Hand-over note after the visit to the home-electronics retailer

They want an indoor Wi-Fi security camera that the owner aims by hand. Their buyers watch a room, a child or a pet from a phone. It has to see by day and in the dark, and carry sound both ways.

- **Volume and price:** 200,000 a year. This is a cheap product.
- **Size:** looking level and without its lead, at most 100 mm high, 65 mm wide and 80 mm deep. At most 150 g.
- **Aim:** right round without a stop, 30° down and 40° up. The owner must also be able to level the picture by 20° either way. It stays where the hand leaves it.
- **Place:** on a shelf, or on a wall by one 4 mm screw. From the wall the lens may point no more than 30° below level.
- **Picture:** at least 70° wide and 40° high.
- **Lead:** a 0.5 N tug in any direction must neither shift the aim nor tip the camera.
- **Handling:** 35 N to push the plug home, and 100 N from a hand pressed down on top.
- **Power:** a 5 V, 1 A adapter with a micro-USB lead. The electronics draw 3.4 W at most and about 2 W all night. At 2 W in a 25 °C room, the outside stays within 25 K of the room and the hottest board below 80 °C.
- **Access:** the owner changes a microSD card (15 x 11 mm). Reset must not be pressed by accident. A repairer opens the camera with hand tools and closes it again.

On our side: we mould plastics and assemble electronics. The toolroom builds only moulds that open straight, with no side actions. The line fits everything by hand, so pieces should go in from one side as far as possible.

# The design

**Aim, lead and balance**

1. **The lead enters the head.** An inlet in the foot would keep the lead's pull low down. But its wires would then cross the joint, end the free turning and tie the head to its stand. With the socket in the back of the head, nothing crosses. The price is that every tug acts on the aim and high above the table.

2. **One magnetic ball joint.**
   - A yoke on a turntable gives turn and tilt but can't level the picture. Beside a 56 mm head, the 65 mm limit also leaves it only 4.4 mm a side.
   - A captive 20 mm ball needs a socket that closes past its widest line. Aimed from the wall it must lean 60°, which leaves a neck under 10 mm thick, and its grip relies on clamped plastic, which relaxes.
   - A head held by a magnet on a large ball turns about all three axes and lifts off when it is knocked.

3. **A 55 mm head on a 46 mm body.** Lens, sensor board and port board need 51.8 mm along the lens axis, from the bezel's face to the port panel. A 50 mm ball can't hold that. The centres lie 43.5 mm apart.

4. **Magnet in the head, steel in the body.** The magnet follows the aim, so the steel must cover every angle.
   - At 65° the far edge of the 15 x 4 mm neodymium disc is 83° from the top. The 0.8 mm steel dome reaches 84°.
   - The gap from magnet to steel is 2.3 mm on the axis. The pull is estimated at 9 N.
   - A steel plate behind the magnet turns the field toward the body and shields the filter drive, which sits on the far side of the lens.

5. **A TPU ring does the holding.** The ABS seat runs 0.3 mm clear of the dome. Only the ring (55 Shore D) touches, at 12.5 mm radius and 33° off the axis.
   - Needed: the head, estimated at 55 g, asks at most 0.54 N x 43.5 mm = 23 mN·m. A 0.5 N tug at the USB socket's mouth, 42 mm from the joint's centre, asks another 21.
   - Given, at a friction of 0.4: about 90 mN·m in tilt and roll, and 9 N / cos 33° x 0.4 x 12.5 mm = 54 mN·m in turn.
   - The head slides instead of rocking up to a friction of tan 33° = 0.65.

6. **A wide foot and ballast against tipping.** The socket is 53.75 mm up, and the worst 0.5 N tug slants upward with the head turned across the foot. On a foot 46 mm across, the pad would reach 22.1 mm out and the socket's mouth would lie 45 mm from its far edge. That would need 0.5 x √(53.75² + 45²) / 22.1 = 1.59 N of weight, or 162 g, more than the brief allows. The foot's round nose is therefore 64 mm across. Its pad reaches 31.1 mm out, the mouth lies 54 mm from the far edge, and the tug needs 0.5 x √(53.75² + 54²) / 31.1 = 1.22 N, or 125 g. That is at the mouth; the lead's angled plug asks for more, as the check below shows. A 6 mm steel disc on the body's floor adds 33 g, and doubles as the nut plate for the foot's M3 screws. The foot runs out to the rear, with a slot for the wall screw.

**Seeing in the dark without dazzling itself**

7. **Visor and light seals.** A 3.6 mm M12 lens on a 5.8 x 3.2 mm sensor sees about 77° x 48°. Infrared emitters sit behind a PC visor that passes infrared. A black bezel and squeezed foam keep their light out of the lens, and a silicone sleeve keeps it off the light sensor. A bought holder switches the infrared-cut filter.

**Filling the ball**

8. **Three boards.** The lens faces forward and the ports face back, so one flat board can't serve both. The main board stands upright behind the lens, and the emitter board rings the lens. The port board lies level and plugs into the main board. Its two legs pass a plug's push to the main board beside its posts: 35 N / (2 x 2.1 x 1 mm) = 8 MPa at their rounded ends.

9. **An upright split through the head.** Both ABS shells then draw straight, and the front one takes nearly everything from behind. Two screws in wells close it. The seat's flange is caught between the halves and bonded to the front one, so play can't shift the aim.

10. **Heat goes to the rear shell.** A 0.8 mm aluminium spreader links the processor, through soft pads, to both flanks. 2 W through the ball's 88 cm² at about 11.5 W/m²K warms the shell by 20 K. The main board's 1.4 W crosses at an estimated 0.06 W/K, another 23 K. Slots below and above let air through.

**Making 200,000 a year**

- Shells, foot, seat and bezel: moulded ABS, drafted, walls mostly 1.8 mm on the shells. The body parts at its widest line, so no mould line crosses the dome.
- Visor and light pipes: moulded PC. Friction ring: moulded TPU.
- Sensor sleeve and microphone boot: pressed silicone.
- Liner: drawn from DC01 sheet, then pierced. Backing plate: blanked. Both are zinc plated.
- Ballast: blanked, then drilled and tapped, because M3 core holes are too small to punch through 6 mm.
- Spreader: progressive die, then black anodised.
- Foot pad, foam and thermal pads: die-cut.
- Bought: magnet, lens, holder, microphone, speaker, aerial, connectors, reset switch, memory card, chips and 15 screws.

**Leads:** eight ways to the emitter board, two to the filter and two to the speaker. The speaker lead is long enough to plug in while the rear shell lies alongside.

**Assembly**

1. Fit holder and lens to the main board, focus, and lock the thread.
2. Bond the visor to the front shell. From behind, add bezel, lamp pipe, foam, sensor sleeve and emitter board.
3. Screw in the main board with the spreader, and plug the emitter lead.
4. Fit magnet, plate and ring to the seat, and slide it in.
5. Plug in the port board and the speaker lead, and close the head with two screws.
6. Screw the foot through the lower body into the ballast.
7. Bond the liner into the upper body, close the body from below, and stick on the pad.
8. Set the head on the body. Measure pull-off force and slip.

For repair, the two rear screws open the head. The pad's holes leave the body's screws in reach.

**Check against the brief**

- Size: met, 89 x 64 x 76 mm against 100 x 65 x 80 mm.
- Mass: met. The pieces as drawn come to about 128 g, of 150 g allowed.
- Aim: met. Endless turn, 35° down, 65° up, ±30° of roll, where 30°, 40° and ±20° are asked. The head's weight takes 23 of an estimated 90 mN·m, so it stays where it is left. The largest angled plug touches the table just short of 65°. Past about 57° the ring crosses the body's 0.2 mm seam; feel to be tested.
- Wall, one 4 mm screw: to be tested. The slot passes the screw's shank, but only the tightened screw head keeps the foot from swinging.
- Wall, 30° below level: to be tested. The joint reaches 25°, but past about 45° of lean a straight plug has no room at the wall. The camera is therefore to be sold with a lead, not in the model yet, whose plug is angled to the side, stands at most 12 mm out from the socket's mouth and is at most 8 mm thick. At 60° of lean the mouth is 18 + 35.75 x cos 60° - 22.85 x sin 60° = 16 mm off the wall, and such a plug takes 12 x sin 60° + 4 x cos 60° = 12.4 mm of that. Its room must still be tried at that lean.
- Picture: about 77° x 48° from lens and sensor; whether the bezel shades the corners is to be tested.
- Tug, aim: to be tested. An estimated 54 mN·m or more stands against about 45 at the socket's mouth, but at the angled plug's outer end that grows to about 48, and the pull dips where the magnet passes the liner's two post holes. How far it dips must be worked out before release.
- Tug, tipping: missed. Upright, the worst slanting tug needs 125 g at the socket's mouth. At the angled plug's outer end, up to 12 mm further out, it needs 0.5 x √(53.75² + 66²) / 31.1 = 1.37 N, or about 140 g, and the camera's 128 g or so falls short. The tug must still be tried with the angled plug in. With the lens over the tail, the tug also lifts the pad, which ends 29 mm behind the body's centre, and the foot rocks back by under 2° until its tail meets the table. That shifts the picture, so the tail needs a pad too, which the model lacks. Leaned 65° across the foot, the head's centre hangs 39.4 mm out, beyond the pad's edge. The body and foot still hold it: 0.72 N x 31.1 mm - 0.54 N x 8.3 mm = 18 mN·m, against the tug's 0.5 N x 16.5 mm = 8. Looking 30° down across the foot, the camera would need about 150 g for a tug at the mouth, all that the brief allows. The plug's outer end lies 79.3 mm from the pad's edge, and a tug there needs (0.5 x 79.3 - 0.54 x 9.4) / 31.1 + 0.54 = 1.65 N, or about 168 g, which is more than it allows. So the buyer must be asked whether it may be wider or heavier. The model that follows is neither.
- Plug, 35 N, with a hand holding the head: to be tested. The port board's legs rest on the main board, while the pin header stands 0.3 mm clear of its socket. If those two met first, the header's solder joints would take the push.
- Hand, 100 N: 4.7 MPa where the body's posts stand on their towers, and 1.8 MPa shear in half the seat's flange. Both are low for ABS, which yields at about 40 MPa; dome and ring to be tested.
- Power: 3.4 W budgeted, within the adapter's 5 W; to be measured.
- Heat: shell 20 K over the room, main board 68 °C by hand sum; to be tested with a thermocouple. The emitter board's 0.6 W still needs a sum of its own.
- Card, reset and repair: met. The card ends level with a sunk panel, and only a pin reaches the switch.
- Straight-opening moulds: met. Each moulded piece is shaped so that its walls, posts and holes all draw along one line.
- Fitting from one side: met for the head, where everything after the visor goes in from behind. The body is closed from below.
- Night range, sound and radio: to be tested.
- Price: not costed. Parts, moulds and hand assembly have to be priced at 200,000 a year.

design.py (build123d, millimetres) builds the pieces and their assembly, and ends with product, the parts list, where each made piece names the folder of its shop programs. Its other words: bodies: what moves as one, the first standing still; joins: how the copies of a body hold; joints: a tree, each at 0 in the pose drawn; holds_by: the pair that keeps a setting, or hand, or load; lifts_off: kept on by its weight, or free to be pulled out; stops: copies that meet at the end of a range; cables: drawn only; order: each copy with the way it comes from, and how far; show: about six seconds of the product at work; yearly: how many are made in a year; spec: the ratings, loads, sizes and flows of such a product; turn: leaves its place by turning; drives: what moves each axis; tools: tool points with their payload. Part 1 of 2:

FILE: design.py
"""Indoor Wi-Fi camera: a ball head, aimed by hand, held by a magnet on a ball body that stands on a slotted foot."""
from math import cos, radians, sin, sqrt, tan

from build123d import *


# Balls and joint. Head sizes count from the head's centre, body sizes from the body's.
HEAD_R = 27.5
BODY_R = 23
CENTRES = 43.5  # from the body's centre, about which the head turns, to the head's
BODY_CUT = 14.4  # from the body's centre down to its flat base
RIM_DROP = 23.2  # from the head's centre down to its rim
WALL = 1.8
DRAFT = 0.75
SEAM = 0.2  # the gap that shows between two half shells
PLAY = 0.1  # a side, between mouldings that locate each other; also the thickness of a bond
BASE_REBATE = 0.8  # the body stands a seam clear of the foot, this far in from its edge
TILT_DOWN, TILT_UP, ROLL = 35, 65, 30

# Lips of the half shells, and the two screws that close the head from behind
LIP_T, LIP_H = 1.1, 3
HEAD_LIP_R, BODY_LIP_R, BODY_LIP_H = 26.2, 21.9, 1.6
LIP_END = 17.5  # the head's lip stops this far below the centre, clear of the seat
CASE_SCREWS = [(-12.6, 17.3), (16.4, -13.8)]  # across the head from each other, clear of speaker, aerial and ports
CASE_JOINT, SPIGOT = 4.5, 1  # the front shell's posts end this far ahead of the centre, so deep in the noses of the rear shell's wells
WELL_D, WELL_WALL, WELL_FLOOR = 4.2, 1, 1.5

# Visor: a ball set forward of the head's, so that it stands proud at the lens
VISOR_R, VISOR_AHEAD = 28.1, 1.2
VISOR_H, VISOR_END, VISOR_EDGE = 18.4, 0.9, 0.6
RECESS_R, RECESS_AHEAD = 26.8, 0.3
LENS_HOLE_D = 11.4
LAMP_DROP, MIC_DROP, PINHOLE_D = 7.8, 12.2, 1
SENSOR_RISE, SENSOR_HOLE_D = 11.2, 2.6
WINDOW_X, WINDOW_W, WINDOW_H = 12.8, 7.6, 11  # for the emitters, behind the visor

# Optics, each as its distance ahead of the head's centre
BEZEL_FACE, BEZEL_SEAT, BEZEL_BACK, BEZEL_FLANGE_D, BEZEL_BORE_D = 28.6, 26.6, 25.4, 13, 8.6
BEZEL_RING = 1.1  # the width of its flat face
LENS_FACE, LENS_SHOULDER, LENS_NECK, LENS_BACK = 27.2, 24.4, 20.5, 10.5
LENS_NOSE_D, LENS_HEAD_D, GLASS_D, GLASS_T, GLASS_CROWN = 8, 14, 7, 1.2, 0.7
LENS_THREAD_D, LENS_PITCH = 12, 0.5  # S-mount, M12 x 0.5
LENS_WAY_D = 14.6
BARRIER_D, BARRIER_T = 14.1, 1.5  # foam, which the lens squeezes by a third against the bezel
HOLDER_W, HOLDER_BASE_H, HOLDER_H, HOLDER_SCREW_X = 17, 5, 11.6, 10
ACTUATOR_W, ACTUATOR_L, ACTUATOR_H = 11, 5, 7
FILTER_L, FILTER_W, FILTER_T, FILTER_AT = 8, 7, 0.3, 3.4
SLEEVE_SEAT, SLEEVE_D, SLEEVE_BORE_D, SLEEVE_GRIP = 21.4, 4.8, 3.4, 0.1
SLEEVE_KEY_W, SLEEVE_KEY_H = 1.2, 1.3
SLEEVE_SQUEEZE, BOOT_SQUEEZE = 0.6, 0.35  # by which the emitter board shortens the sensor's sleeve and the microphone's boot; both are drawn at their free length
SENSOR_PIPE_D, SENSOR_PIPE_STEP, PIPE_COLLAR_D = 1.5, 20.2, 2.8
PIPE_FOOT = 18.8  # both light pipes end here, just over their parts
LAMP_PIPE_STEP, LAMP_LED_DROP, LAMP_LED_X = 25.7, 8.5, 1.6
MIC_AT, MIC_D, MIC_H = 13.2, 4, 1.5
BOOT_SEAT, BOOT_D, BOOT_BORE_D, DUCT_D = 19.9, 5.4, 3.75, 3.2

# Thread-forming screws as (diameter, length), and their posts
SMALL_SCREW, PLATE_SCREW, BOARD_SCREW, BODY_SCREW = (1.7, 5), (1.7, 4.5), (2, 8), (2.2, 8)
CASE_SCREW = BOARD_SCREW
PILOT, TIP_ROOM, HOLE_PLAY = 0.8, 0.7, 0.3  # pilot hole in diameters; room under the tip; clearance on a screw
CORED_ROOM = 2.5  # the tall posts are cored on to the wall, so that the face does not sink over them
POST_WALL, RIB_T, ROOT_R = 1.2, 1, 0.4
PEG_D, PEG_POST_D = 1.3, 2.4

# Boards
EMITTER_BACK, EMITTER_T, EMITTER_R = 16.5, 1, 17.8
EMITTER_SCREWS, EMITTER_PEGS = [(-9, 10), (9, -10)], [(9, 10), (-9, -10)]
MAIN_BACK, MAIN_T, MAIN_R, MAIN_TOP, MAIN_BOTTOM = 3.3, 1.2, 23.4, 21, 13
CHIP_RISE, CHIP_W, CHIP_H = 4, 10, 0.9
MAIN_SCREW_X, MAIN_SCREW_RISE = 19, 9
MAIN_SCREWS, MAIN_PEGS = [(-MAIN_SCREW_X, MAIN_SCREW_RISE), (MAIN_SCREW_X, MAIN_SCREW_RISE)], [(-20, -6.5), (20, -6.5)]
WELL_CLEAR, LEAD_NOTCH = 3.7, (3, 18)  # the main board is cut back this far from each well, and to that corner for the emitter lead
HOLDER_SCREWS = [(-HOLDER_SCREW_X, 0), (HOLDER_SCREW_X, 0)]
PORT_DROP, PORT_T, PORT_R, PORT_W, PORT_FRONT, PORT_REAR = 10, 1, 23.5, 45.2, 0.4, 22.15
PORT_LEG_X, PORT_LEG_W = 19, 3.5
RAIL_X, RAIL_START, RAIL_T, RAIL_PLAY, RAIL_LEAD, RAIL_FLARE = 20, 3.4, 1.2, 0.15, 2, 0.7

# Heat spreader: a roof over the processor, two feet under the board's screws, and two wings along the rear shell's flanks
# At 2 W the shell stands 20 K over the room, and the main board's 1.4 W cross to it at 0.06 W/K, over half by the spreader: 68 C in a room of 25
PAD_D, PAD_T, PAD_GAP, WALL_GAP = 10, 2, 1.65, 1.75  # the thermal pads, and their gaps at the processor and at the wall
SPREADER_T, SPREADER_BEND_R, SPREADER_CORNER_R, SPREADER_SLIT, SPREADER_RELIEF = 0.8, 0.8, 1.5, 1, 1
SPREADER_TOP, SPREADER_BEND, SPREADER_END, SPREADER_FOOT_W = 13.2, 60, 21.6, 5
WING_W, WING_BEND, WING_AZIMUTH = 11, 96, 42  # each wing's pad lies that many degrees behind the seam
WING_KNEE, WING_TIP = 6.6, 7.2  # from the pad's middle to either end of its flat

# Connectors
GRIP = 0.04  # by which a plug or pin is wider than the sprung contact that holds it
LEAD_PITCH, SOCKET_BACK, SOCKET_MOUTH, SOCKET_H, PLUG_OUT, WIRE_D = 1, 1.7, 2.6, 2.9, 2, 0.6  # JST SH
FILTER_WIRE_D, LEAD_BEND = 0.5, 3.2  # a lead's bends, in diameters
HEADER_PITCH, HEADER_WAYS, HEADER_PIN, HEADER_SOCKET_H, HEADER_RISE = 1.27, 7, 0.4, 4.4, 1.6
HEADER_GAP = 0.3  # the header stands this far off its socket, so that the port board's legs take a plug's push
TOP_ENTRY_EDGE = 1  # from the middle of a top-entry socket's pads to its side
USB_W, USB_H, USB_BACK, USB_MOUTH = 7.5, 2.5, 1.65, 3.35  # micro-USB B receptacle
USB_FLARE, USB_FLARE_L = 0.25, 0.6  # its flange, which hangs over the board's edge
CARD_W, CARD_L, CARD_T, CARD_OUT = 11, 15, 0.8, 1.6  # microSD
CARD_SOCKET_W, CARD_SOCKET_BACK, CARD_SOCKET_MOUTH, CARD_SOCKET_H = 13.8, 7.8, 8.1, 1.7  # Hirose DM3AT
CARD_OFFSET, CARD_RISE = 0.425, 1.05  # that socket carries its card so far off its own middle, and off the board
SWITCH_W, SWITCH_L, SWITCH_H, SWITCH_TIP, SWITCH_TRAVEL = 3.5, 2.9, 1.35, 2.1, 0.2
BUTTON_W, BUTTON_H, BUTTON_RISE = 1.7, 0.8, 0.7
AERIAL_L, AERIAL_W, AERIAL_H = 3.2, 1.6, 1.3

# Parts on the boards as (x, y, angle, side); at angle 0 a mouth faces the board's +y
EMITTER_LEAD_AT = (0, 11.6, 0, "bottom")
MIC_SPOT = (0, -MIC_AT, 0, "top")
MAIN_LEAD_AT = (-2.5, 15, 0, "bottom")
FILTER_LEAD_AT = (-13, 4.5, 0, "top")
AERIAL_AT = (10, 18.4, 180, "bottom")  # in the crown, over 14 mm from the speaker
CHIP_AT = (0, CHIP_RISE, 0, "bottom")
HEADER_SOCKET_AT = (0, PORT_T + HEADER_RISE - PORT_DROP, 0, "bottom")
HEADER_AT = (0, HEADER_SOCKET_H + HEADER_GAP - MAIN_BACK, 0, "top")
USB_AT = (0, 19.5, 0, "top")
CARD_AT = (CARD_OFFSET, 13.3, 0, "bottom")
SWITCH_AT = (7.6, 19.2, 0, "top")
SPEAKER_LEAD_AT = (-10.3, 6.3, 0, "top")

# Back of the head, each as its distance behind the centre
PANEL_FACE, PANEL_T, PANEL_W, PANEL_H, PANEL_DROP = 23.15, 0.9, 20, 14, 10.2
PORT_PLAY, RESET_HOLE_D, NAIL_W, NAIL_H = 0.3, 1.2, 8, 2.6
SPEAKER_RISE, SPEAKER_SEAT, SPEAKER_RING_D = 9.5, 15, 19.8
GRILLE_D, GRILLE_PITCH = 1.5, 3
VENT_W, VENT_L, INLET_R, OUTLET_R = 1.4, 2.5, 16.7, 12  # slots on one arc under the panel, and on another round the speaker
INLETS, OUTLETS = range(220, 321, 10), [*range(-18, 7, 12), *range(54, 127, 12), *range(174, 199, 12)]  # degrees
SPEAKER_D, SPEAKER_H, SPEAKER_RIM, SPEAKER_RIM_H, SPEAKER_TRAY, SPEAKER_FLOOR, SPEAKER_CUP = 20, 4, 1.6, 0.5, 2, 14.6, 10

# Seat, magnet and friction ring, each as its distance below the head's centre
SEAT_R, SEAT_BOTTOM, SEAT_GAP = 13.6, 22.9, 0.3
FLANGE_R, FLANGE_TOP, FLANGE_BOTTOM, FLANGE_SLOPE = 14.9, 20.1, 21.4, 0.1
KEY_W, KEY_DEPTH = 2, 1
MAGNET_D, MAGNET_H, MAGNET_DROP, MAGNET_ROOM = 15, 4, 20.1, 0.2  # it clings to its plate, clear of the pocket's floor
RING_IN, RING_CROWN, RING_SQUEEZE, RING_STRETCH = 11.5, 0.3, 0.06, 0.15  # the ring is the seat's outer lip
PLATE_T, PLATE_D, PLATE_SCREW_R = 0.8, 26.6, 10.8

# Inside the body
LINER_T, LINER_RIM, LINER_HOLE_D = 0.8, 2.2, 6.6
TOWER_X, TOWER_TOP, TOWER_D, TOWER_BORE_D = 11.5, 9, 7.2, 4.8
BALLAST_D, BALLAST_T, BALLAST_NOTCH_W = 33.2, 6, 9
FOOT_SCREW, FOOT_SCREW_Y, FOOT_SCREW_HEAD_D = (3, 8), 8, 6.72  # ISO 10642 M3

# Foot, heights from the table
FOOT_R, FOOT_NOSE_AHEAD, FOOT_REAR, FOOT_CORNER_R, FOOT_CORNER_X = 32, 1.3, 42.3, 8, 3.5
FOOT_UNDER, FOOT_RIM, FOOT_TOP, FOOT_EDGE = 0.4, 2.6, 3.6, 0.2
SLOT_R, SLOT_Y, SLOT_CORNER_R, SLOT_EDGE = 6, 38.7, 1.5, 0.5  # hangs on a 4 mm wall screw
FOOT_PAD_T, FOOT_PAD_INSET, FOOT_PAD_REAR, FOOT_PAD_CORNER_R, FOOT_PAD_PLAY = 1, 0.9, 29, 3, 0.15
FOOT_PEG_D, FOOT_PEG_H, FOOT_PEG_Y, WELL_WAY_D = 2, 1.4, 14, 5.6

BODY_Z = FOOT_TOP + BODY_CUT
HEAD_Z = BODY_Z + CENTRES
INNER_R = HEAD_R - WALL
LINER_R = BODY_R - WALL - PLAY
EMITTER_FRONT = EMITTER_BACK + EMITTER_T
MAIN_FRONT = MAIN_BACK + MAIN_T
PLATE_DROP = MAGNET_DROP - MAGNET_H
TOWERS = [(-TOWER_X, 0), (TOWER_X, 0)]
FOOT_SCREWS = [(0, -FOOT_SCREW_Y), (0, FOOT_SCREW_Y)]
FOOT_PEGS = [(0, -FOOT_PEG_Y), (0, FOOT_PEG_Y)]
PLATE_SCREWS = [(PLATE_SCREW_R * cos(radians(a)), PLATE_SCREW_R * sin(radians(a))) for a in (90, 210, 330)]
UP, DOWN = (Align.CENTER, Align.CENTER, Align.MIN), (Align.CENTER, Align.CENTER, Align.MAX)


def ahead(distance):
    """The upright plane that far in front of the head's centre; it faces forward."""
    return Plane.XZ.offset(distance)


def leg(radius, other):
    """On a circle of that radius, the coordinate that goes with the other."""
    return sqrt(radius**2 - other**2)


def slope(length, angle=DRAFT):
    return length * tan(radians(angle))


def ball(radius, forward=0):
    """A ball whose poles lie on the lens axis."""
    with BuildPart(mode=Mode.PRIVATE) as part:
        with BuildSketch(Plane.YZ):
            with Locations((-forward, 0)):
                Circle(radius)
            split(bisect_by=Plane.XZ)
        revolve(axis=Axis.Y)
    return part.part


def turned(points, arc=360):
    """A body of revolution about z, through (radius, z) points."""
    with BuildPart(mode=Mode.PRIVATE) as part:
        with BuildSketch(Plane.XZ):
            Polygon(*points, align=None)
        revolve(axis=Axis.Z, revolution_arc=arc)
    return part.part


def drafted(outline, depth, angle=DRAFT):
    """A post or rib from the outline of its free end to its root, that far along the outline's normal; it grows by the draft."""
    solids = []
    for face in outline.faces():
        end = Plane(face.center(), z_dir=face.normal_at() * (1 if depth > 0 else -1))
        with BuildPart(mode=Mode.PRIVATE) as rib:
            extrude(face, amount=abs(depth), dir=end.z_dir)
            draft(rib.faces().filter_by(lambda f: abs(f.normal_at().dot(end.z_dir)) < 0.5), end, -angle)
        solids.append(rib.part)
    return solids


def pilot_hole(screw, through, room=TIP_ROOM):
    """The cored hole for a thread-forming screw, with its lead-in, from z = 0 down."""
    r, depth = PILOT * screw[0] / 2, screw[1] - through + room
    return turned([(0, 0), (0, -depth), (r - slope(depth, 0.5), -depth), (r, -0.3), (r + 0.25, 0)])


def post_d(screw):
    return PILOT * screw[0] + 2 * POST_WALL


# ---------------------------------------------------------------- head shells

def visor_band(gap=0):
    """The visor's outline, drawn right through the head; it opens forward with the draft."""
    half, reach = VISOR_H / 2 + gap, 40
    middle = VISOR_END + VISOR_H / 2
    touch = (-middle + half * sin(radians(0.6)), half * cos(radians(0.6)))
    far = (-reach, touch[1] + slope(reach + touch[0], 0.6))
    with BuildPart(mode=Mode.PRIVATE) as band:
        with BuildSketch(Plane.YZ):
            with BuildLine():
                ThreePointArc(touch, (half - middle, 0), (touch[0], -touch[1]))
                Polyline(touch, far, (far[0], -far[1]), (touch[0], -touch[1]))
            make_face()
        extrude(amount=reach, both=True)
    return band.part


def seat_shelf():
    """The thickening round the head's opening, in which the seat's flange is caught."""
    return turned([(SEAT_R - 1, -22), (FLANGE_R + 0.9, -22), (19.9, -18.3), (SEAT_R - 1, -19)])


def seat_room():
    """The head's opening, with the groove for the seat's flange."""
    r, flange = SEAT_R + PLAY, FLANGE_R + PLAY
    return turned([(0, -30), (r, -30), (r, -FLANGE_BOTTOM - PLAY), (flange, -FLANGE_BOTTOM - PLAY + FLANGE_SLOPE),
                   (flange, -FLANGE_TOP + PLAY - FLANGE_SLOPE), (r, -FLANGE_TOP + PLAY), (r, -18), (0, -18)])


def rim_cut():
    """What is cut off the underside of the head; the rim is a shallow cone, for draft."""
    rim_r = leg(HEAD_R, RIM_DROP)
    return turned([(0, -30), (2 * rim_r, -30), (2 * rim_r, slope(rim_r, 6) - RIM_DROP), (0, -slope(rim_r, 6) - RIM_DROP)])


def facing_back(spots, distance):
    """Places in a head shell, that far ahead of its centre, whose z points back."""
    return [Location((x, -distance, z), (-90, 0, 0)) for x, z in spots]


def ribs_from(spots, distance):
    """The outlines of ribs that run outward from these spots to the wall."""
    with BuildSketch(ahead(distance), mode=Mode.PRIVATE) as outline:
        for x, z in spots:
            with Locations(Location((x, z), -Vector(1, 0).get_signed_angle(Vector(x, z)))):
                Rectangle(6, RIB_T, align=(Align.MIN, Align.CENTER))
    return outline.sketch


def make_front_shell():
    lip_in = HEAD_LIP_R - LIP_T
    lip_root = (lip_in - 0.15, -leg(INNER_R, lip_in - 0.15))
    with BuildPart() as inside:
        for spots, face, diameter in ((MAIN_SCREWS, MAIN_FRONT, post_d(BOARD_SCREW)), (MAIN_PEGS, MAIN_FRONT, PEG_POST_D),
                                      (EMITTER_SCREWS, EMITTER_FRONT, post_d(SMALL_SCREW)), (EMITTER_PEGS, EMITTER_FRONT, PEG_POST_D),
                                      (CASE_SCREWS, CASE_JOINT, post_d(CASE_SCREW)), ([(0, SENSOR_RISE)], SLEEVE_SEAT, SLEEVE_D), ([(0, -MIC_AT)], BOOT_SEAT, BOOT_D)):
            with BuildSketch(ahead(face), mode=Mode.PRIVATE) as end:  # posts for the boards and the rear shell, flat seats for sleeve and boot
                with Locations(*spots):
                    Circle(diameter / 2)
            add(drafted(end.sketch, HEAD_R - face))
        add(drafted(ribs_from(MAIN_SCREWS + MAIN_PEGS, MAIN_FRONT + 1), 15))  # ribs tie the tall posts to the wall
        add(drafted(ribs_from(CASE_SCREWS, CASE_JOINT + SPIGOT + 0.5), 15))
        add(ball(INNER_R + 0.9), mode=Mode.INTERSECT)
    with BuildPart() as recess:
        add(visor_band(0.1))
        add(ball(RECESS_R, RECESS_AHEAD), mode=Mode.SUBTRACT)
    with BuildPart() as shell:
        with BuildSketch(Plane.XY.rotated((0, 90, 0))):
            with BuildLine():
                RadiusArc((0, -HEAD_R), (HEAD_R, 0), -HEAD_R)
                Polyline((HEAD_R, 0), (HEAD_LIP_R, 0), (HEAD_LIP_R - slope(LIP_H), LIP_H - 0.2), (HEAD_LIP_R - 0.25, LIP_H), (lip_in, LIP_H), lip_root)
                RadiusArc(lip_root, (0, -INNER_R), INNER_R)
                Line((0, -INNER_R), (0, -HEAD_R))
            make_face()
        revolve(axis=Axis.Y)
        with Locations((0, 0, -LIP_END)):
            Box(2 * HEAD_R, 2 * LIP_H, HEAD_R, align=(Align.CENTER, Align.MIN, Align.MAX), mode=Mode.SUBTRACT)
        add(seat_shelf().split(Plane.XZ))
        add(inside.part)
        add(recess.part, mode=Mode.SUBTRACT)
        add(rim_cut(), mode=Mode.SUBTRACT)
        add(seat_room(), mode=Mode.SUBTRACT)
        with Locations((0, KEY_DEPTH - FLANGE_R - 0.1, -(FLANGE_TOP + FLANGE_BOTTOM) / 2)):  # key that clocks the seat
            Box(KEY_W - 2 * PLAY, KEY_DEPTH + 0.2, 1.9, align=(Align.CENTER, Align.MAX, Align.CENTER))
        with BuildSketch(ahead(EMITTER_FRONT)):  # ways for the lens, the lamp, the emitters' light, the light sensor and sound
            Circle(LENS_WAY_D / 2)
            with Locations((0, -LAMP_DROP)):
                RectangleRounded(3.6, 2, 0.5)
            with Locations((-WINDOW_X, 0), (WINDOW_X, 0)):
                RectangleRounded(WINDOW_W, WINDOW_H, 2.5)
            with Locations((0, SENSOR_RISE)):
                Circle(SENSOR_HOLE_D / 2)
            with Locations((0, -MIC_DROP)):
                Circle(PINHOLE_D / 2)
        extrude(amount=HEAD_R, mode=Mode.SUBTRACT)
        for distance, drop, diameter in ((BOOT_SEAT, MIC_AT, DUCT_D), (leg(HEAD_R, MIC_DROP) - 0.8, MIC_DROP, PINHOLE_D)):  # the sound hole widens inward
            with BuildSketch(ahead(distance)):
                with Locations((0, -drop)):
                    Circle(diameter / 2)
        loft(mode=Mode.SUBTRACT)
        with Locations(*facing_back([(0, SENSOR_RISE)], SLEEVE_SEAT)):  # lead-in and keyway for the sleeve
            Cone(SENSOR_HOLE_D / 2, SENSOR_HOLE_D / 2 + 0.3, 0.4, align=DOWN, mode=Mode.SUBTRACT)
            Box(SLEEVE_KEY_W + 2 * PLAY, SLEEVE_D / 2 + 0.2, SLEEVE_KEY_H + 0.2, align=(Align.CENTER, Align.MIN, Align.MAX), mode=Mode.SUBTRACT)
        for spots, face, hole in ((MAIN_SCREWS, MAIN_FRONT, pilot_hole(BOARD_SCREW, MAIN_T + SPREADER_T, CORED_ROOM)), (EMITTER_SCREWS, EMITTER_FRONT, pilot_hole(SMALL_SCREW, EMITTER_T)),
                                  (CASE_SCREWS, CASE_JOINT, pilot_hole(CASE_SCREW, WELL_FLOOR, CORED_ROOM))):
            with Locations(*facing_back(spots, face)):
                add(hole, mode=Mode.SUBTRACT)
        for spots, face, height in ((MAIN_PEGS, MAIN_FRONT, MAIN_T), (EMITTER_PEGS, EMITTER_FRONT, EMITTER_T)):
            with Locations(*facing_back(spots, face)):  # pegs that locate the boards
                add(turned([(0, 0), (PEG_D / 2, 0), (PEG_D / 2 - slope(height), height - 0.3), (PEG_D / 2 - 0.2, height), (0, height)]))
    return shell.part


def port_panel(grown=0):
    """The sunk panel round the USB socket, the card slot and the reset hole; it runs out below, where a fingertip comes in. Grown, the wall behind it."""
    with BuildPart(mode=Mode.PRIVATE) as panel:
        with BuildSketch(ahead(grown - PANEL_FACE), mode=Mode.PRIVATE) as end:
            with Locations((0, -PANEL_DROP)):
                RectangleRounded(PANEL_W + 2 * grown, PANEL_H + 2 * grown, 2 + grown)
        add(drafted(end.sketch, -6, 3))
    return panel.part


def well_bore():
    """The room for a case screw's head and its driver, from the well's floor back."""
    return turned([(0, 0), (WELL_D / 2, 0), (WELL_D / 2 + slope(HEAD_R, 0.5), HEAD_R), (0, HEAD_R)])


def rails():
    """Two pairs of rails for the port board; each pair opens as a funnel."""
    middle, gap, length = PORT_T / 2 - PORT_DROP, PORT_T / 2 + RAIL_PLAY, 14
    with BuildPart(mode=Mode.PRIVATE) as four:
        with BuildSketch(ahead(-RAIL_START), mode=Mode.PRIVATE) as end:
            with Locations((0, middle)), GridLocations(2 * RAIL_X + 8, 2 * gap + RAIL_T, 2, 2):
                Rectangle(8, RAIL_T)
        add(drafted(end.sketch, -length, 0.5))
        with BuildSketch(Plane.YZ):
            with Locations((RAIL_START, middle)):
                Polygon((0, -gap - RAIL_FLARE), (RAIL_LEAD, 0.05 - gap), (RAIL_LEAD, gap - 0.05), (0, gap + RAIL_FLARE), align=None)
        extrude(amount=2 * HEAD_R, both=True, mode=Mode.SUBTRACT)
    return four.part


def make_rear_shell():
    rebate, well, post = HEAD_LIP_R + PLAY, WELL_D / 2 + WELL_WALL, post_d(CASE_SCREW) / 2
    with BuildPart() as inside:
        add(port_panel(PANEL_T))
        with BuildSketch(ahead(-SPEAKER_SEAT), mode=Mode.PRIVATE) as end:  # ring for the speaker's rim
            with Locations((0, SPEAKER_RISE)):
                Circle(SPEAKER_RING_D / 2)
                Circle(SPEAKER_RING_D / 2 - POST_WALL, mode=Mode.SUBTRACT)
        add(drafted(end.sketch, -15))
        with BuildSketch(ahead(2 - SPEAKER_SEAT), mode=Mode.PRIVATE) as end:  # three fingers centre the speaker
            with Locations((0, SPEAKER_RISE)), PolarLocations(SPEAKER_D / 2 + PLAY, 3, 30):
                Rectangle(2, POST_WALL, align=(Align.MIN, Align.CENTER))
        add(drafted(end.sketch, -16))
        with BuildSketch(ahead(-SPEAKER_SEAT), mode=Mode.PRIVATE) as end:
            with Locations((0, SPEAKER_RISE)), PolarLocations(SPEAKER_D / 2, 3, 30):
                Rectangle(1.2, RIB_T)
        add(drafted(end.sketch, -14))
        add(rails())
        with Locations(*facing_back(CASE_SCREWS, CASE_JOINT)):  # wells for the case screws
            add(turned([(0, -SPIGOT), (well - 0.3, -SPIGOT), (well, 0.5 - SPIGOT), (well + slope(HEAD_R, 0.5), HEAD_R), (0, HEAD_R)]))
        add(drafted(ribs_from(CASE_SCREWS, -RAIL_START), -8))
        add(ball(INNER_R + 0.9), mode=Mode.INTERSECT)
    with BuildPart() as shell:
        with BuildSketch(Plane.XY.rotated((0, 90, 0))):
            with BuildLine():
                RadiusArc((leg(HEAD_R, SEAM), SEAM), (0, HEAD_R), -HEAD_R)
                Line((0, HEAD_R), (0, INNER_R))
                RadiusArc((0, INNER_R), (leg(INNER_R, LIP_H), LIP_H), INNER_R)
                Polyline((leg(INNER_R, LIP_H), LIP_H), (rebate - slope(LIP_H), LIP_H), (rebate, SEAM + 0.3), (rebate + 0.25, SEAM), (leg(HEAD_R, SEAM), SEAM))
            make_face()
        revolve(axis=Axis.Y)
        add(seat_shelf().split(ahead(-SEAM), keep=Keep.BOTTOM))
        add(inside.part)
        add(rim_cut(), mode=Mode.SUBTRACT)
        add(seat_room(), mode=Mode.SUBTRACT)
        add(port_panel(), mode=Mode.SUBTRACT)
        with Locations(*facing_back(CASE_SCREWS, CASE_JOINT - WELL_FLOOR)):
            add(well_bore(), mode=Mode.SUBTRACT)
            Cylinder((CASE_SCREW[0] + HOLE_PLAY) / 2, 4 * WELL_FLOOR, mode=Mode.SUBTRACT)
        with Locations(*facing_back(CASE_SCREWS, CASE_JOINT)):  # each nose centres on its post, which clocks the halves
            Cone(post + PLAY + 0.2, post + PLAY, SPIGOT, align=DOWN, mode=Mode.SUBTRACT)
        with BuildSketch(ahead(PANEL_T + 1 - PANEL_FACE)):  # USB mouth, card slot, reset hole
            with Locations((0, PORT_T + USB_H / 2 - PORT_DROP)):
                RectangleRounded(USB_W + 2 * (USB_FLARE + PORT_PLAY), USB_H + 2 * (USB_FLARE + PORT_PLAY), 0.5)
            with Locations((0, -PORT_DROP - CARD_RISE)):
                RectangleRounded(CARD_W + 2 * PORT_PLAY + 0.2, CARD_T + 2 * PORT_PLAY, 0.3)
                RectangleRounded(NAIL_W, NAIL_H, 1.2, align=(Align.CENTER, Align.MAX))  # lets a fingernail push the card past its latch
            with Locations((SWITCH_AT[0], PORT_T + BUTTON_RISE - PORT_DROP)):  # only a pin reaches the switch
                Circle(RESET_HOLE_D / 2)
        extrude(amount=-PANEL_T - 2, mode=Mode.SUBTRACT)
        with BuildSketch(ahead(-SPEAKER_SEAT)):  # speaker grille
            with Locations((0, SPEAKER_RISE)):
                Circle(GRILLE_D / 2)
                with PolarLocations(GRILLE_PITCH, 6):
                    Circle(GRILLE_D / 2)
                with PolarLocations(2 * GRILLE_PITCH, 12):
                    Circle(GRILLE_D / 2)
        extrude(amount=-16, mode=Mode.SUBTRACT)
        with BuildSketch(ahead(-INNER_R), mode=Mode.PRIVATE) as vents:  # air comes in below, rises past the spreader and leaves above
            for rise, radius, angles in ((0, INLET_R, INLETS), (SPEAKER_RISE, OUTLET_R, OUTLETS)):
                with Locations(*[Location((0, rise), angle) * Pos(radius, 0) for angle in angles]):
                    SlotOverall(VENT_L, VENT_W)
        add(drafted(vents.sketch, 15, 0.5), mode=Mode.SUBTRACT)
    return shell.part


# ---------------------------------------------------------------- visor and optics

def visor_blank():
    """The visor's outer ball with its upper and lower edge broken, before the ends are trimmed."""
    edge, top = VISOR_H / 2 - VISOR_EDGE + 0.2, VISOR_H / 2 + 0.8
    with BuildPart(mode=Mode.PRIVATE) as blank:
        with BuildSketch(Plane((0, -VISOR_AHEAD, 0), x_dir=(0, 1, 0), z_dir=(1, 0, 0))):
            with BuildLine():
                ThreePointArc((leg(VISOR_R, edge), -edge), (VISOR_R, 0), (leg(VISOR_R, edge), edge))
                Polyline((leg(VISOR_R, edge), edge), (leg(VISOR_R, edge) - 1.6, top), (0, top + 1), (0, -top - 1), (leg(VISOR_R, edge) - 1.6, -top), (leg(VISOR_R, edge), -edge))
            make_face()
        revolve(axis=Axis((0, -VISOR_AHEAD, 0), (0, 0, 1)))
    return blank.part


def make_visor():
    with BuildPart() as visor:
        add(visor_blank())
        add(visor_band(), mode=Mode.INTERSECT)
        add(ball(RECESS_R + PLAY, RECESS_AHEAD), mode=Mode.SUBTRACT)
        with BuildSketch(ahead(BEZEL_BACK - 1)):
            Circle(LENS_HOLE_D / 2)
            with Locations((0, -LAMP_DROP)):
                Circle(PINHOLE_D / 2)
        extrude(amount=8, mode=Mode.SUBTRACT)
        with BuildSketch(ahead(BEZEL_SEAT), mode=Mode.PRIVATE) as end:  # seat for the bezel's flange
            Circle(BEZEL_FLANGE_D / 2 + 0.1)
        add(drafted(end.sketch, -2, 3), mode=Mode.SUBTRACT)
    return visor.part


def make_bezel():
    """From the back of its flange forward; the mouth opens as a cone."""
    seat, face, r, bore = BEZEL_SEAT - BEZEL_BACK, BEZEL_FACE - BEZEL_BACK, LENS_HOLE_D / 2 - PLAY, BEZEL_BORE_D / 2
    throat = LENS_FACE - BEZEL_BACK
    with BuildPart() as bezel:
        with BuildSketch(Plane.XZ):
            Polygon((bore + 0.1, 0), (BEZEL_FLANGE_D / 2, 0), (BEZEL_FLANGE_D / 2 - slope(seat, 2), seat), (r, seat), (r - slope(face - seat), face - 0.15),
                    (r - 0.15, face), (r - BEZEL_RING, face), (bore, throat), align=None)
        revolve(axis=Axis.Z)
    return bezel.part


def make_light_barrier():
    with BuildPart() as barrier:
        with BuildSketch():
            Circle(BARRIER_D / 2)
            Circle(LENS_NOSE_D / 2, mode=Mode.SUBTRACT)
        extrude(amount=BARRIER_T)
    return barrier.part


def make_lens_barrel():
    """From its rear end forward."""
    neck, shoulder, face = LENS_NECK - LENS_BACK, LENS_SHOULDER - LENS_BACK, LENS_FACE - LENS_BACK
    thread, head, nose = LENS_THREAD_D / 2, LENS_HEAD_D / 2, LENS_NOSE_D / 2
    with BuildPart() as barrel:
        with BuildSketch(Plane.XZ):
            Polygon((3, 0), (thread - 0.3, 0), (thread, 0.3), (thread, neck), (head, neck), (head, shoulder - 0.3), (head - 0.3, shoulder), (nose, shoulder),
                    (nose, face + 0.2), (nose - 0.2, face + 0.4), (GLASS_D / 2 - 0.2, face + 0.4), (GLASS_D / 2 - 0.2, face + 0.1), (GLASS_D / 2, face),
                    (GLASS_D / 2, face - GLASS_T), (2.6, face - GLASS_T), (1, face - 4), (3, 3), align=None)
        revolve(axis=Axis.Z)
    return barrel.part


def make_lens_glass():
    with BuildPart() as glass:
        with BuildSketch(Plane.XZ):
            with BuildLine():
                Polyline((0, GLASS_CROWN), (0, -GLASS_T), (GLASS_D / 2, -GLASS_T), (GLASS_D / 2, 0))
                TangentArc((0, GLASS_CROWN), (GLASS_D / 2, 0), tangent=(1, 0))
            make_face()
        revolve(axis=Axis.Z)
    return glass.part


def make_lens_holder():
    """Stands on the main board over the image sensor; the filter's actuator lies toward +y, away from the magnet."""
    with BuildPart() as holder:
        with BuildSketch():
            RectangleRounded(HOLDER_W, HOLDER_W, 1)
            SlotCenterToCenter(2 * HOLDER_SCREW_X, post_d(SMALL_SCREW) + 0.4)
        extrude(amount=HOLDER_BASE_H)
        with Locations((0, HOLDER_W / 2 + ACTUATOR_L / 2, 0)):
            Box(ACTUATOR_W, ACTUATOR_L, ACTUATOR_H, align=UP)
        Cylinder(LENS_HEAD_D / 2, HOLDER_H, align=UP)
        Box(HOLDER_W - 2.4, HOLDER_W - 2.4, 2.2, align=UP, mode=Mode.SUBTRACT)
        Box(FILTER_L - 1, FILTER_W - 1, HOLDER_BASE_H, align=UP, mode=Mode.SUBTRACT)
        with Locations((0, 0, FILTER_AT)):
            add(make_cut_filter(), mode=Mode.SUBTRACT)
        with Locations((0, 0, HOLDER_BASE_H)):
            Cylinder(LENS_THREAD_D / 2, HOLDER_H, align=UP, mode=Mode.SUBTRACT)
        with Locations(*[Location((x, y, 0), (180, 0, 0)) for x, y in HOLDER_SCREWS]):
            add(pilot_hole(SMALL_SCREW, MAIN_T), mode=Mode.SUBTRACT)
    return holder.part


def make_cut_filter():
    with BuildPart() as glass:
        Box(FILTER_L, FILTER_W, FILTER_T, align=UP)
    return glass.part


def make_sensor_sleeve():
    """Black sleeve that keeps the emitters' light off the light sensor; from the emitter board forward, flush with the head. Its key clocks the slanted tip."""
    seat, step, grip = SLEEVE_SEAT - EMITTER_FRONT, SENSOR_PIPE_STEP - EMITTER_FRONT, (SENSOR_PIPE_D - SLEEVE_GRIP) / 2
    nose = (SENSOR_HOLE_D - SLEEVE_GRIP) / 2  # the light pipe swells it to fill the hole
    with BuildPart() as sleeve:
        with BuildSketch(Plane.XZ):
            Polygon((SLEEVE_BORE_D / 2, -SLEEVE_SQUEEZE), (SLEEVE_D / 2, -SLEEVE_SQUEEZE), (SLEEVE_D / 2, seat), (nose, seat), (nose, 10),
                    (grip, 10), (grip, step + 0.2), (grip + 0.2, step), (SLEEVE_BORE_D / 2, step), align=None)
        revolve(axis=Axis.Z)
        with Locations((0, -1, seat)):
            Box(SLEEVE_KEY_W, SLEEVE_D / 2 - 1.1, SLEEVE_KEY_H, align=(Align.CENTER, Align.MAX, Align.MIN))
        with Locations((0, -SENSOR_RISE, -EMITTER_FRONT)):
            Sphere(HEAD_R, mode=Mode.INTERSECT)
    return sleeve.part


def make_sensor_pipe():
    step, tip, r = SENSOR_PIPE_STEP - PIPE_FOOT, leg(HEAD_R, SENSOR_RISE) - PIPE_FOOT, SENSOR_PIPE_D / 2
    with BuildPart() as pipe:
        with BuildSketch(Plane.XZ):
            with BuildLine():
                Polyline((0, tip), (0, 0), (PIPE_COLLAR_D / 2 - slope(step, 2), 0), (PIPE_COLLAR_D / 2, step), (r + 0.04, step), (r - 0.01, tip - 0.4))
                TangentArc((0, tip), (r - 0.01, tip - 0.4), tangent=(1, 0))
            make_face()
        revolve(axis=Axis.Z)
    return pipe.part


def make_lamp_pipe():
    """Gathers the light of two lamps into the visor's pinhole."""
    step, tip = LAMP_PIPE_STEP - PIPE_FOOT, VISOR_AHEAD + leg(VISOR_R, LAMP_DROP + PINHOLE_D / 2) - PIPE_FOOT
    with BuildPart() as pipe:
        with BuildSketch():
            with Locations((0, -0.35)):
                RectangleRounded(2 * LAMP_LED_X + 1.2, 2, 0.4)
        with BuildSketch(Plane.XY.offset(step)):
            RectangleRounded(1.8, 1.1, 0.3)
        loft()
        with Locations((0, 0, step)):
            Cone(PINHOLE_D / 2 - 0.06, PINHOLE_D / 2 - 0.08, tip - step, align=UP)
    return pipe.part


# ---------------------------------------------------------------- sound and radio

def make_mic_boot():
    """Grips the microphone and seals it to its flat seat in the shell; it fits at any turn and either way up."""
    with BuildPart() as boot:
        Cylinder(BOOT_D / 2, BOOT_SEAT - EMITTER_FRONT + BOOT_SQUEEZE, align=UP)
        Hole(BOOT_BORE_D / 2)
        chamfer(boot.edges().filter_by(GeomType.CIRCLE).group_by(SortBy.RADIUS)[0], 0.2)
    return boot.part


def make_microphone():
    with BuildPart() as mic:
        Cylinder(MIC_D / 2, MIC_H, align=UP)
        fillet(mic.edges().group_by(Axis.Z)[-1], 0.25)
        with Locations((0, 0, MIC_H)):
            Cylinder(0.25, 0.4, align=DOWN, mode=Mode.SUBTRACT)
    return mic.part


def make_speaker_basket():
    a, b, rim = SPEAKER_D / 2 - SPEAKER_RIM, SPEAKER_FLOOR / 2, -SPEAKER_RIM_H
    with BuildPart() as basket:
        with BuildSketch(Plane.XZ):  # pressed tray with its rim gasket, and the magnet's cup
            Polygon((0, -SPEAKER_TRAY), (b, -SPEAKER_TRAY), (a - 0.8, rim), (a, rim), (a, 0), (SPEAKER_D / 2, 0), (SPEAKER_D / 2, rim - 0.5), (a - 0.3, rim - 0.5),
                    (b + 0.4, -SPEAKER_TRAY - 0.5), (SPEAKER_CUP / 2, -SPEAKER_TRAY - 0.5), (SPEAKER_CUP / 2, -SPEAKER_H), (0, -SPEAKER_H), align=None)
        revolve(axis=Axis.Z)
        with PolarLocations((SPEAKER_CUP + SPEAKER_FLOOR) / 4, 6):
            Cylinder(0.8, 2 * SPEAKER_H, mode=Mode.SUBTRACT)
        with Locations((0, (SPEAKER_CUP + SPEAKER_FLOOR) / 4, -SPEAKER_TRAY - 0.5)):  # terminal strip
            Box(3.8, 1.7, 0.6, align=DOWN)
    return basket.part


def make_speaker_cone():
    a, rim, low = SPEAKER_D / 2 - SPEAKER_RIM, -SPEAKER_RIM_H, 0.6 - SPEAKER_TRAY
    with BuildPart() as cone:
        with BuildSketch(Plane.XZ):
            Polygon((0, low + 0.9), (2, low + 0.6), (3.6, low), (a - 2, rim), (a, rim), (a, rim + 0.25), (a - 2, rim + 0.25), (3.6, low + 0.25), (2, low + 0.85), (0, low + 1.15), align=None)
        revolve(axis=Axis.Z)
    return cone.part


def make_aerial():
    with BuildPart() as aerial:
        Box(AERIAL_L, AERIAL_W, AERIAL_H, align=UP)
    return aerial.part


# ---------------------------------------------------------------- boards and what they carry

def make_emitter_board():
    with BuildPart() as board:
        with BuildSketch():
            Circle(EMITTER_R)
            Circle(LENS_WAY_D / 2, mode=Mode.SUBTRACT)
            with Locations(*EMITTER_SCREWS):
                Circle((SMALL_SCREW[0] + HOLE_PLAY) / 2, mode=Mode.SUBTRACT)
            with Locations(*EMITTER_PEGS):
                Circle(PEG_D / 2 + PLAY, mode=Mode.SUBTRACT)
        extrude(amount=EMITTER_T)
    return board.part


def make_main_board():
    with BuildPart() as board:
        with BuildSketch() as outline:
            Circle(MAIN_R)
            with Locations((0, (MAIN_TOP - MAIN_BOTTOM) / 2)):  # room for the leads above and the seat below
                Rectangle(3 * MAIN_R, MAIN_TOP + MAIN_BOTTOM, mode=Mode.INTERSECT)
            (left, high), (right, low) = CASE_SCREWS
            with Locations(LEAD_NOTCH, (left + WELL_CLEAR, high - WELL_CLEAR)):
                Rectangle(2 * MAIN_R, MAIN_R, align=(Align.MAX, Align.MIN), mode=Mode.SUBTRACT)
            with Locations((right - WELL_CLEAR, low + WELL_CLEAR)):
                Rectangle(MAIN_R, MAIN_R, align=(Align.MIN, Align.MAX), mode=Mode.SUBTRACT)
            fillet(outline.vertices().filter_by(lambda v: abs(v.Y) > 1), 1)
            for spots, d in ((MAIN_SCREWS, BOARD_SCREW[0] + HOLE_PLAY), (HOLDER_SCREWS, SMALL_SCREW[0] + HOLE_PLAY), (MAIN_PEGS, PEG_D + 2 * PLAY)):
                with Locations(*spots):
                    Circle(d / 2, mode=Mode.SUBTRACT)
        extrude(amount=MAIN_T)
    return board.part


def make_port_board():
    with BuildPart() as board:
        with BuildSketch() as outline:
            Circle(PORT_R)
            with Locations((0, PORT_FRONT)):
                Rectangle(PORT_W, PORT_REAR - PORT_FRONT, align=(Align.CENTER, Align.MIN), mode=Mode.INTERSECT)
            with Locations((-PORT_LEG_X, -MAIN_BACK), (PORT_LEG_X, -MAIN_BACK)):  # two legs pass a plug's push to the main board's posts
                Rectangle(PORT_LEG_W, MAIN_BACK + PORT_FRONT + 1, align=(Align.CENTER, Align.MIN))
            fillet(outline.vertices().filter_by(lambda v: v.Y < PORT_FRONT + 0.1), 0.7)
        extrude(amount=PORT_T)
    return board.part


def make_processor():
    with BuildPart() as chip:
        Box(CHIP_W, CHIP_W, CHIP_H, align=UP)
    return chip.part


def make_thermal_pad():
    with BuildPart() as pad:
        Cylinder(PAD_D / 2, PAD_T, align=UP)
    return pad.part


def spreader_ramp():
    """The straight length between the two bends of a leg, and the x at which its foot begins."""
    r, angle = SPREADER_BEND_R + SPREADER_T / 2, radians(SPREADER_BEND)
    straight = (CHIP_H + PAD_GAP - 2 * r * (1 - cos(angle))) / sin(angle)
    return straight, SPREADER_TOP + 2 * r * sin(angle) + straight * cos(angle)


def spreader_wing():
    """A wing's three straight lengths from the roof's middle on, and the angle of its knee."""
    r, azimuth, knee = SPREADER_BEND_R + SPREADER_T / 2, radians(WING_AZIMUTH), 90 + WING_AZIMUTH - WING_BEND
    out = INNER_R - WALL_GAP - SPREADER_T / 2
    x, behind = out * cos(azimuth) + WING_KNEE * sin(azimuth), out * sin(azimuth) - WING_KNEE * cos(azimuth)
    flank = (behind + MAIN_BACK - CHIP_H - PAD_GAP - SPREADER_T / 2) / sin(radians(WING_BEND))
    first, second = slope(r, WING_BEND / 2), slope(r, knee / 2)
    return x - flank * cos(radians(WING_BEND)) - first, flank - first - second, WING_KNEE + WING_TIP - second, knee


def make_heat_spreader():
    """Its feet lie on z = 0, and its wings are level with the head's centre."""
    r, top = SPREADER_BEND_R + SPREADER_T / 2, CHIP_H + PAD_GAP + SPREADER_T / 2
    roof_l, flank_l, flat_l, knee = spreader_wing()
    with BuildPart() as spreader:
        with BuildSketch(Plane.XZ):
            with BuildLine():
                roof = Line((0, top), (roof_l, top))
                first = JernArc(roof @ 1, roof % 1, r, WING_BEND)
                flank = Line(first @ 1, first @ 1 + (first % 1) * flank_l)
                second = JernArc(flank @ 1, flank % 1, r, knee)
                Line(second @ 1, second @ 1 + (second % 1) * flat_l)
            trace(line_width=SPREADER_T)
        extrude(amount=WING_W / 2, both=True)
        with BuildSketch(Plane.XZ.offset(-MAIN_SCREW_RISE)):
            with BuildLine():
                roof = Line((0, top), (SPREADER_TOP, top))
                upper = JernArc(roof @ 1, roof % 1, r, -SPREADER_BEND)
                ramp = Line(upper @ 1, upper @ 1 + (upper % 1) * spreader_ramp()[0])
                lower = JernArc(ramp @ 1, ramp % 1, r, SPREADER_BEND)
                Line(lower @ 1, (SPREADER_END, SPREADER_T / 2))
            trace(line_width=SPREADER_T)
        extrude(amount=SPREADER_FOOT_W / 2, both=True)
        corners = spreader.edges().filter_by(GeomType.LINE).filter_by(lambda e: abs(e.length - SPREADER_T) < 0.01)
        fillet(corners.group_by(Axis.Z)[-1] + corners.group_by(Axis.Z)[0].group_by(Axis.X)[-1], SPREADER_CORNER_R)
        with BuildSketch(Plane.XY.offset(CHIP_H + PAD_GAP)):  # roof and leg are one, up to the round end of the slit between them
            with Locations((0, (WING_W + SPREADER_SLIT) / 2)):
                Rectangle(SPREADER_TOP - SPREADER_RELIEF, SPREADER_SLIT, align=(Align.MIN, Align.CENTER))
                with Locations((SPREADER_TOP - SPREADER_RELIEF, 0)):
                    Circle(SPREADER_SLIT / 2, mode=Mode.SUBTRACT)
        extrude(amount=SPREADER_T)
        with Locations((MAIN_SCREW_X, MAIN_SCREW_RISE)):
            Cylinder((BOARD_SCREW[0] + HOLE_PLAY) / 2, 2 * top, mode=Mode.SUBTRACT)
        mirror(about=Plane.YZ)
    return spreader.part


def make_lead_socket(ways):
    """JST SH socket, its mouth toward +y; the top-entry one stands on its back."""
    with BuildPart() as socket:
        with Locations((0, SOCKET_MOUTH, 0)):
            Box((ways + 2) * LEAD_PITCH, SOCKET_BACK + SOCKET_MOUTH, SOCKET_H, align=(Align.CENTER, Align.MAX, Align.MIN))
        with Locations((0, SOCKET_MOUTH, SOCKET_H / 2)):
            Box((ways + 0.8) * LEAD_PITCH, 3, 1.9, align=(Align.CENTER, Align.MAX, Align.CENTER), mode=Mode.SUBTRACT)
            Box(0.8, 3, 1.2, align=(Align.CENTER, Align.MAX, Align.MIN), mode=Mode.SUBTRACT)  # keyway
    return socket.part


def make_lead_plug(ways):
    with BuildPart() as plug:
        with Locations((0, SOCKET_MOUTH, SOCKET_H / 2)):
            Box((ways + 0.8) * LEAD_PITCH + GRIP, 3, 1.9 + GRIP, align=(Align.CENTER, Align.MAX, Align.CENTER))
            Box(0.8, 3, 1.2, align=(Align.CENTER, Align.MAX, Align.MIN))  # key
            Box((ways + 1) * LEAD_PITCH, PLUG_OUT, 2.8, align=(Align.CENTER, Align.MIN, Align.CENTER))
    return plug.part


def make_lead_socket_8():
    return make_lead_socket(8)


def make_lead_socket_2():
    return make_lead_socket(2)


def make_lead_plug_8():
    return make_lead_plug(8)


def make_lead_plug_2():
    return make_lead_plug(2)


def make_header_socket():
    with BuildPart() as socket:
        Box(HEADER_WAYS * HEADER_PITCH + 0.4, 3, HEADER_SOCKET_H, align=UP)
        with Locations((0, 0, HEADER_SOCKET_H)), GridLocations(HEADER_PITCH, HEADER_PITCH, HEADER_WAYS, 2):
            Box(HEADER_PIN - GRIP, HEADER_PIN - GRIP, 3.5, align=DOWN, mode=Mode.SUBTRACT)
    return socket.part


def make_pin_header():
    """Right-angle header; its pins point to -y."""
    with BuildPart() as header:
        Box(HEADER_WAYS * HEADER_PITCH, 3.2, 2 * HEADER_RISE, align=(Align.CENTER, Align.MIN, Align.MIN))
        with BuildSketch(Plane.XZ):
            with Locations((0, HEADER_RISE)), GridLocations(HEADER_PITCH, HEADER_PITCH, HEADER_WAYS, 2):
                Rectangle(HEADER_PIN, HEADER_PIN)
        extrude(amount=3)
    return header.part


def make_usb_socket():
    """Micro-USB B: a mouth of 6.9 x 1.85 with its tongue and its flange."""
    with BuildPart() as socket:
        with BuildSketch(ahead(-USB_MOUTH)) as case:
            Rectangle(USB_W, USB_H, align=(Align.CENTER, Align.MIN))
            chamfer(case.vertices().group_by(Axis.Y)[0], 0.9)
        extrude(amount=USB_MOUTH + USB_BACK)
        with BuildSketch(ahead(-USB_MOUTH)):
            offset(case.sketch_local, USB_FLARE, kind=Kind.INTERSECTION)
        with BuildSketch(ahead(USB_FLARE_L - USB_MOUTH)):
            add(case.sketch_local)
        loft()
        with BuildSketch(ahead(-USB_MOUTH)) as mouth:
            with Locations((0, USB_H / 2)):
                Rectangle(6.9, 1.85)
            chamfer(mouth.vertices().group_by(Axis.Y)[0], 0.75)
        extrude(amount=3.5, mode=Mode.SUBTRACT)
        with Locations((0, USB_MOUTH - 0.8, USB_H / 2 + 0.3)):
            Box(5, 2.7, 0.6, align=(Align.CENTER, Align.MAX, Align.CENTER))
    return socket.part


def make_card_socket():
    with BuildPart() as socket:
        with Locations((0, CARD_SOCKET_MOUTH, 0)):
            Box(CARD_SOCKET_W, CARD_SOCKET_BACK + CARD_SOCKET_MOUTH, CARD_SOCKET_H, align=(Align.CENTER, Align.MAX, Align.MIN))
        with Locations((CARD_OFFSET, CARD_SOCKET_MOUTH, CARD_RISE)):
            Box(CARD_W, CARD_L - CARD_OUT, CARD_T - GRIP, align=(Align.CENTER, Align.MAX, Align.CENTER), mode=Mode.SUBTRACT)
    return socket.part


def make_memory_card():
    with BuildPart() as card:
        with Locations((CARD_OFFSET, CARD_SOCKET_MOUTH + CARD_OUT, CARD_RISE)):
            Box(CARD_W, CARD_L, CARD_T, align=(Align.CENTER, Align.MAX, Align.CENTER))
        fillet(card.edges().filter_by(Axis.Z), 0.8)
    return card.part


def make_switch_body():
    with BuildPart() as body:
        Box(SWITCH_W, SWITCH_L, SWITCH_H, align=UP)
        with Locations((0, 0, BUTTON_RISE)):
            Box(BUTTON_W, SWITCH_L, BUTTON_H, align=(Align.CENTER, Align.MIN, Align.CENTER), mode=Mode.SUBTRACT)
    return body.part


def make_switch_button():
    with BuildPart() as button:
        with Locations((0, SWITCH_TRAVEL, BUTTON_RISE)):
            Box(BUTTON_W, SWITCH_TIP - SWITCH_TRAVEL, BUTTON_H, align=(Align.CENTER, Align.MIN, Align.CENTER))
    return button.part

# ---------------------------------------------------------------- the magnetic joint

def make_seat():
    """The hollow in which the head rides on the body; drawn about the head's centre."""
    hollow, pocket = BODY_R + SEAT_GAP, MAGNET_D / 2 + PLAY
    lip = (leg(hollow, CENTRES - SEAT_BOTTOM), -SEAT_BOTTOM)
    eye = (pocket - 1, leg(hollow, pocket - 1) - CENTRES)
    with BuildPart() as seat:
        with BuildSketch(Plane.XZ):
            with BuildLine():
                Polyline(lip, (RING_IN - 0.25, -SEAT_BOTTOM), (RING_IN - slope(1), 0.4 - SEAT_BOTTOM), (RING_IN, -FLANGE_BOTTOM),  # spigot for the ring
                         (SEAT_R, -FLANGE_BOTTOM), (FLANGE_R, FLANGE_SLOPE - FLANGE_BOTTOM), (FLANGE_R - 0.03, -FLANGE_TOP - FLANGE_SLOPE),
                         (SEAT_R, -FLANGE_TOP), (pocket + POST_WALL + 0.1, -FLANGE_TOP), (pocket + POST_WALL, -PLATE_DROP), (pocket + 0.3, -PLATE_DROP),
                         (pocket + slope(MAGNET_H), -PLATE_DROP - 0.3), (pocket, -MAGNET_DROP - MAGNET_ROOM), (eye[0] + 0.05, -MAGNET_DROP - MAGNET_ROOM), eye)
                RadiusArc(eye, lip, hollow)
            make_face()
        revolve(axis=Axis.Z)
        with BuildSketch(Plane.XY.offset(-PLATE_DROP), mode=Mode.PRIVATE) as end:  # posts for the backing plate
            with Locations(*PLATE_SCREWS):
                Circle(post_d(PLATE_SCREW) / 2 + 0.2)
        add(drafted(end.sketch, -MAGNET_H - 0.1))
        with Locations(*[(x, y, -PLATE_DROP) for x, y in PLATE_SCREWS]):
            add(pilot_hole(PLATE_SCREW, PLATE_T), mode=Mode.SUBTRACT)
        with Locations((0, KEY_DEPTH - FLANGE_R, -FLANGE_TOP)):  # notch for the front shell's key
            Box(KEY_W, 2 * KEY_DEPTH, 4, align=(Align.CENTER, Align.MAX, Align.CENTER), mode=Mode.SUBTRACT)
    return seat.part


def make_friction_ring():
    """Stretched over the seat's spigot; its crown is drawn into the body's ball by what the magnet squeezes it."""
    face, bore, rim = BODY_R - RING_SQUEEZE, RING_IN - RING_STRETCH, SEAT_R - slope(3)
    inner, crown, outer = [(r, leg(face + off, r) - CENTRES + FLANGE_BOTTOM) for r, off in ((bore + slope(2), RING_CROWN), ((bore + SEAT_R) / 2, 0), (rim, RING_CROWN))]
    with BuildPart() as ring:
        with BuildSketch(Plane.XZ):
            with BuildLine():
                Polyline(inner, (bore, 0), (SEAT_R, 0), outer)
                ThreePointArc(inner, crown, outer)
            make_face()
        revolve(axis=Axis.Z)
    return ring.part


def make_magnet():
    with BuildPart() as magnet:
        Cylinder(MAGNET_D / 2, MAGNET_H, align=UP)
        chamfer(magnet.edges().filter_by(GeomType.CIRCLE), 0.15)
    return magnet.part


def make_backing_plate():
    with BuildPart() as plate:
        with BuildSketch():
            Circle(PLATE_D / 2)
            with Locations(*PLATE_SCREWS):
                Circle((PLATE_SCREW[0] + HOLE_PLAY) / 2, mode=Mode.SUBTRACT)
        extrude(amount=PLATE_T)
    return plate.part


# ---------------------------------------------------------------- body and foot

def liner_holes():
    """Where the upper shell's posts pass through the liner, and clock it."""
    return [(x, y, leg(LINER_R - LINER_T / 2, x)) for x, y in TOWERS]


def make_liner():
    """The steel dome on which the magnet pulls, at every angle of the head."""
    with BuildPart() as liner:
        with BuildSketch(Plane.YZ):
            Circle(LINER_R)
            Circle(LINER_R - LINER_T, mode=Mode.SUBTRACT)
            with Locations((0, LINER_RIM)):
                Rectangle(BODY_R, BODY_R, align=Align.MIN, mode=Mode.INTERSECT)
        revolve(axis=Axis.Z)
        with Locations(*[Plane(at, z_dir=at) for at in liner_holes()]):
            Cylinder(LINER_HOLE_D / 2, 4 * LINER_T, mode=Mode.SUBTRACT)
    return liner.part


def make_upper_body():
    inner, rebate = BODY_R - WALL, BODY_LIP_R + PLAY
    depth = BODY_LIP_H + 0.2
    with BuildPart() as posts:
        with BuildSketch(Plane.XY.offset(TOWER_TOP), mode=Mode.PRIVATE) as end:
            with Locations(*TOWERS):
                Circle(post_d(BODY_SCREW) / 2 + 0.15)
        add(drafted(end.sketch, BODY_R))
        Sphere(BODY_R - WALL / 2, mode=Mode.INTERSECT)
    with BuildPart() as shell:
        with BuildSketch(Plane.YZ):
            with BuildLine():
                RadiusArc((leg(BODY_R, SEAM / 2), SEAM / 2), (0, BODY_R), -BODY_R)
                Line((0, BODY_R), (0, inner))
                RadiusArc((0, inner), (leg(inner, depth), depth), inner)
                Polyline((leg(inner, depth), depth), (rebate - slope(depth), depth), (rebate, 0.3), (rebate + 0.1, SEAM / 2), (leg(BODY_R, SEAM / 2), SEAM / 2))
            make_face()
        revolve(axis=Axis.Z)
        add(posts.part)
        with Locations(*[Location((x, y, TOWER_TOP), (180, 0, 0)) for x, y in TOWERS]):
            add(pilot_hole(BODY_SCREW, WALL - 1), mode=Mode.SUBTRACT)
    return shell.part


def tower_bore():
    """The well in which a body screw's head lies, open below."""
    top = TOWER_TOP - WALL
    return turned([(0, top), (0, -BODY_CUT), (TOWER_BORE_D / 2 + slope(top + BODY_CUT), -BODY_CUT), (TOWER_BORE_D / 2, top)])
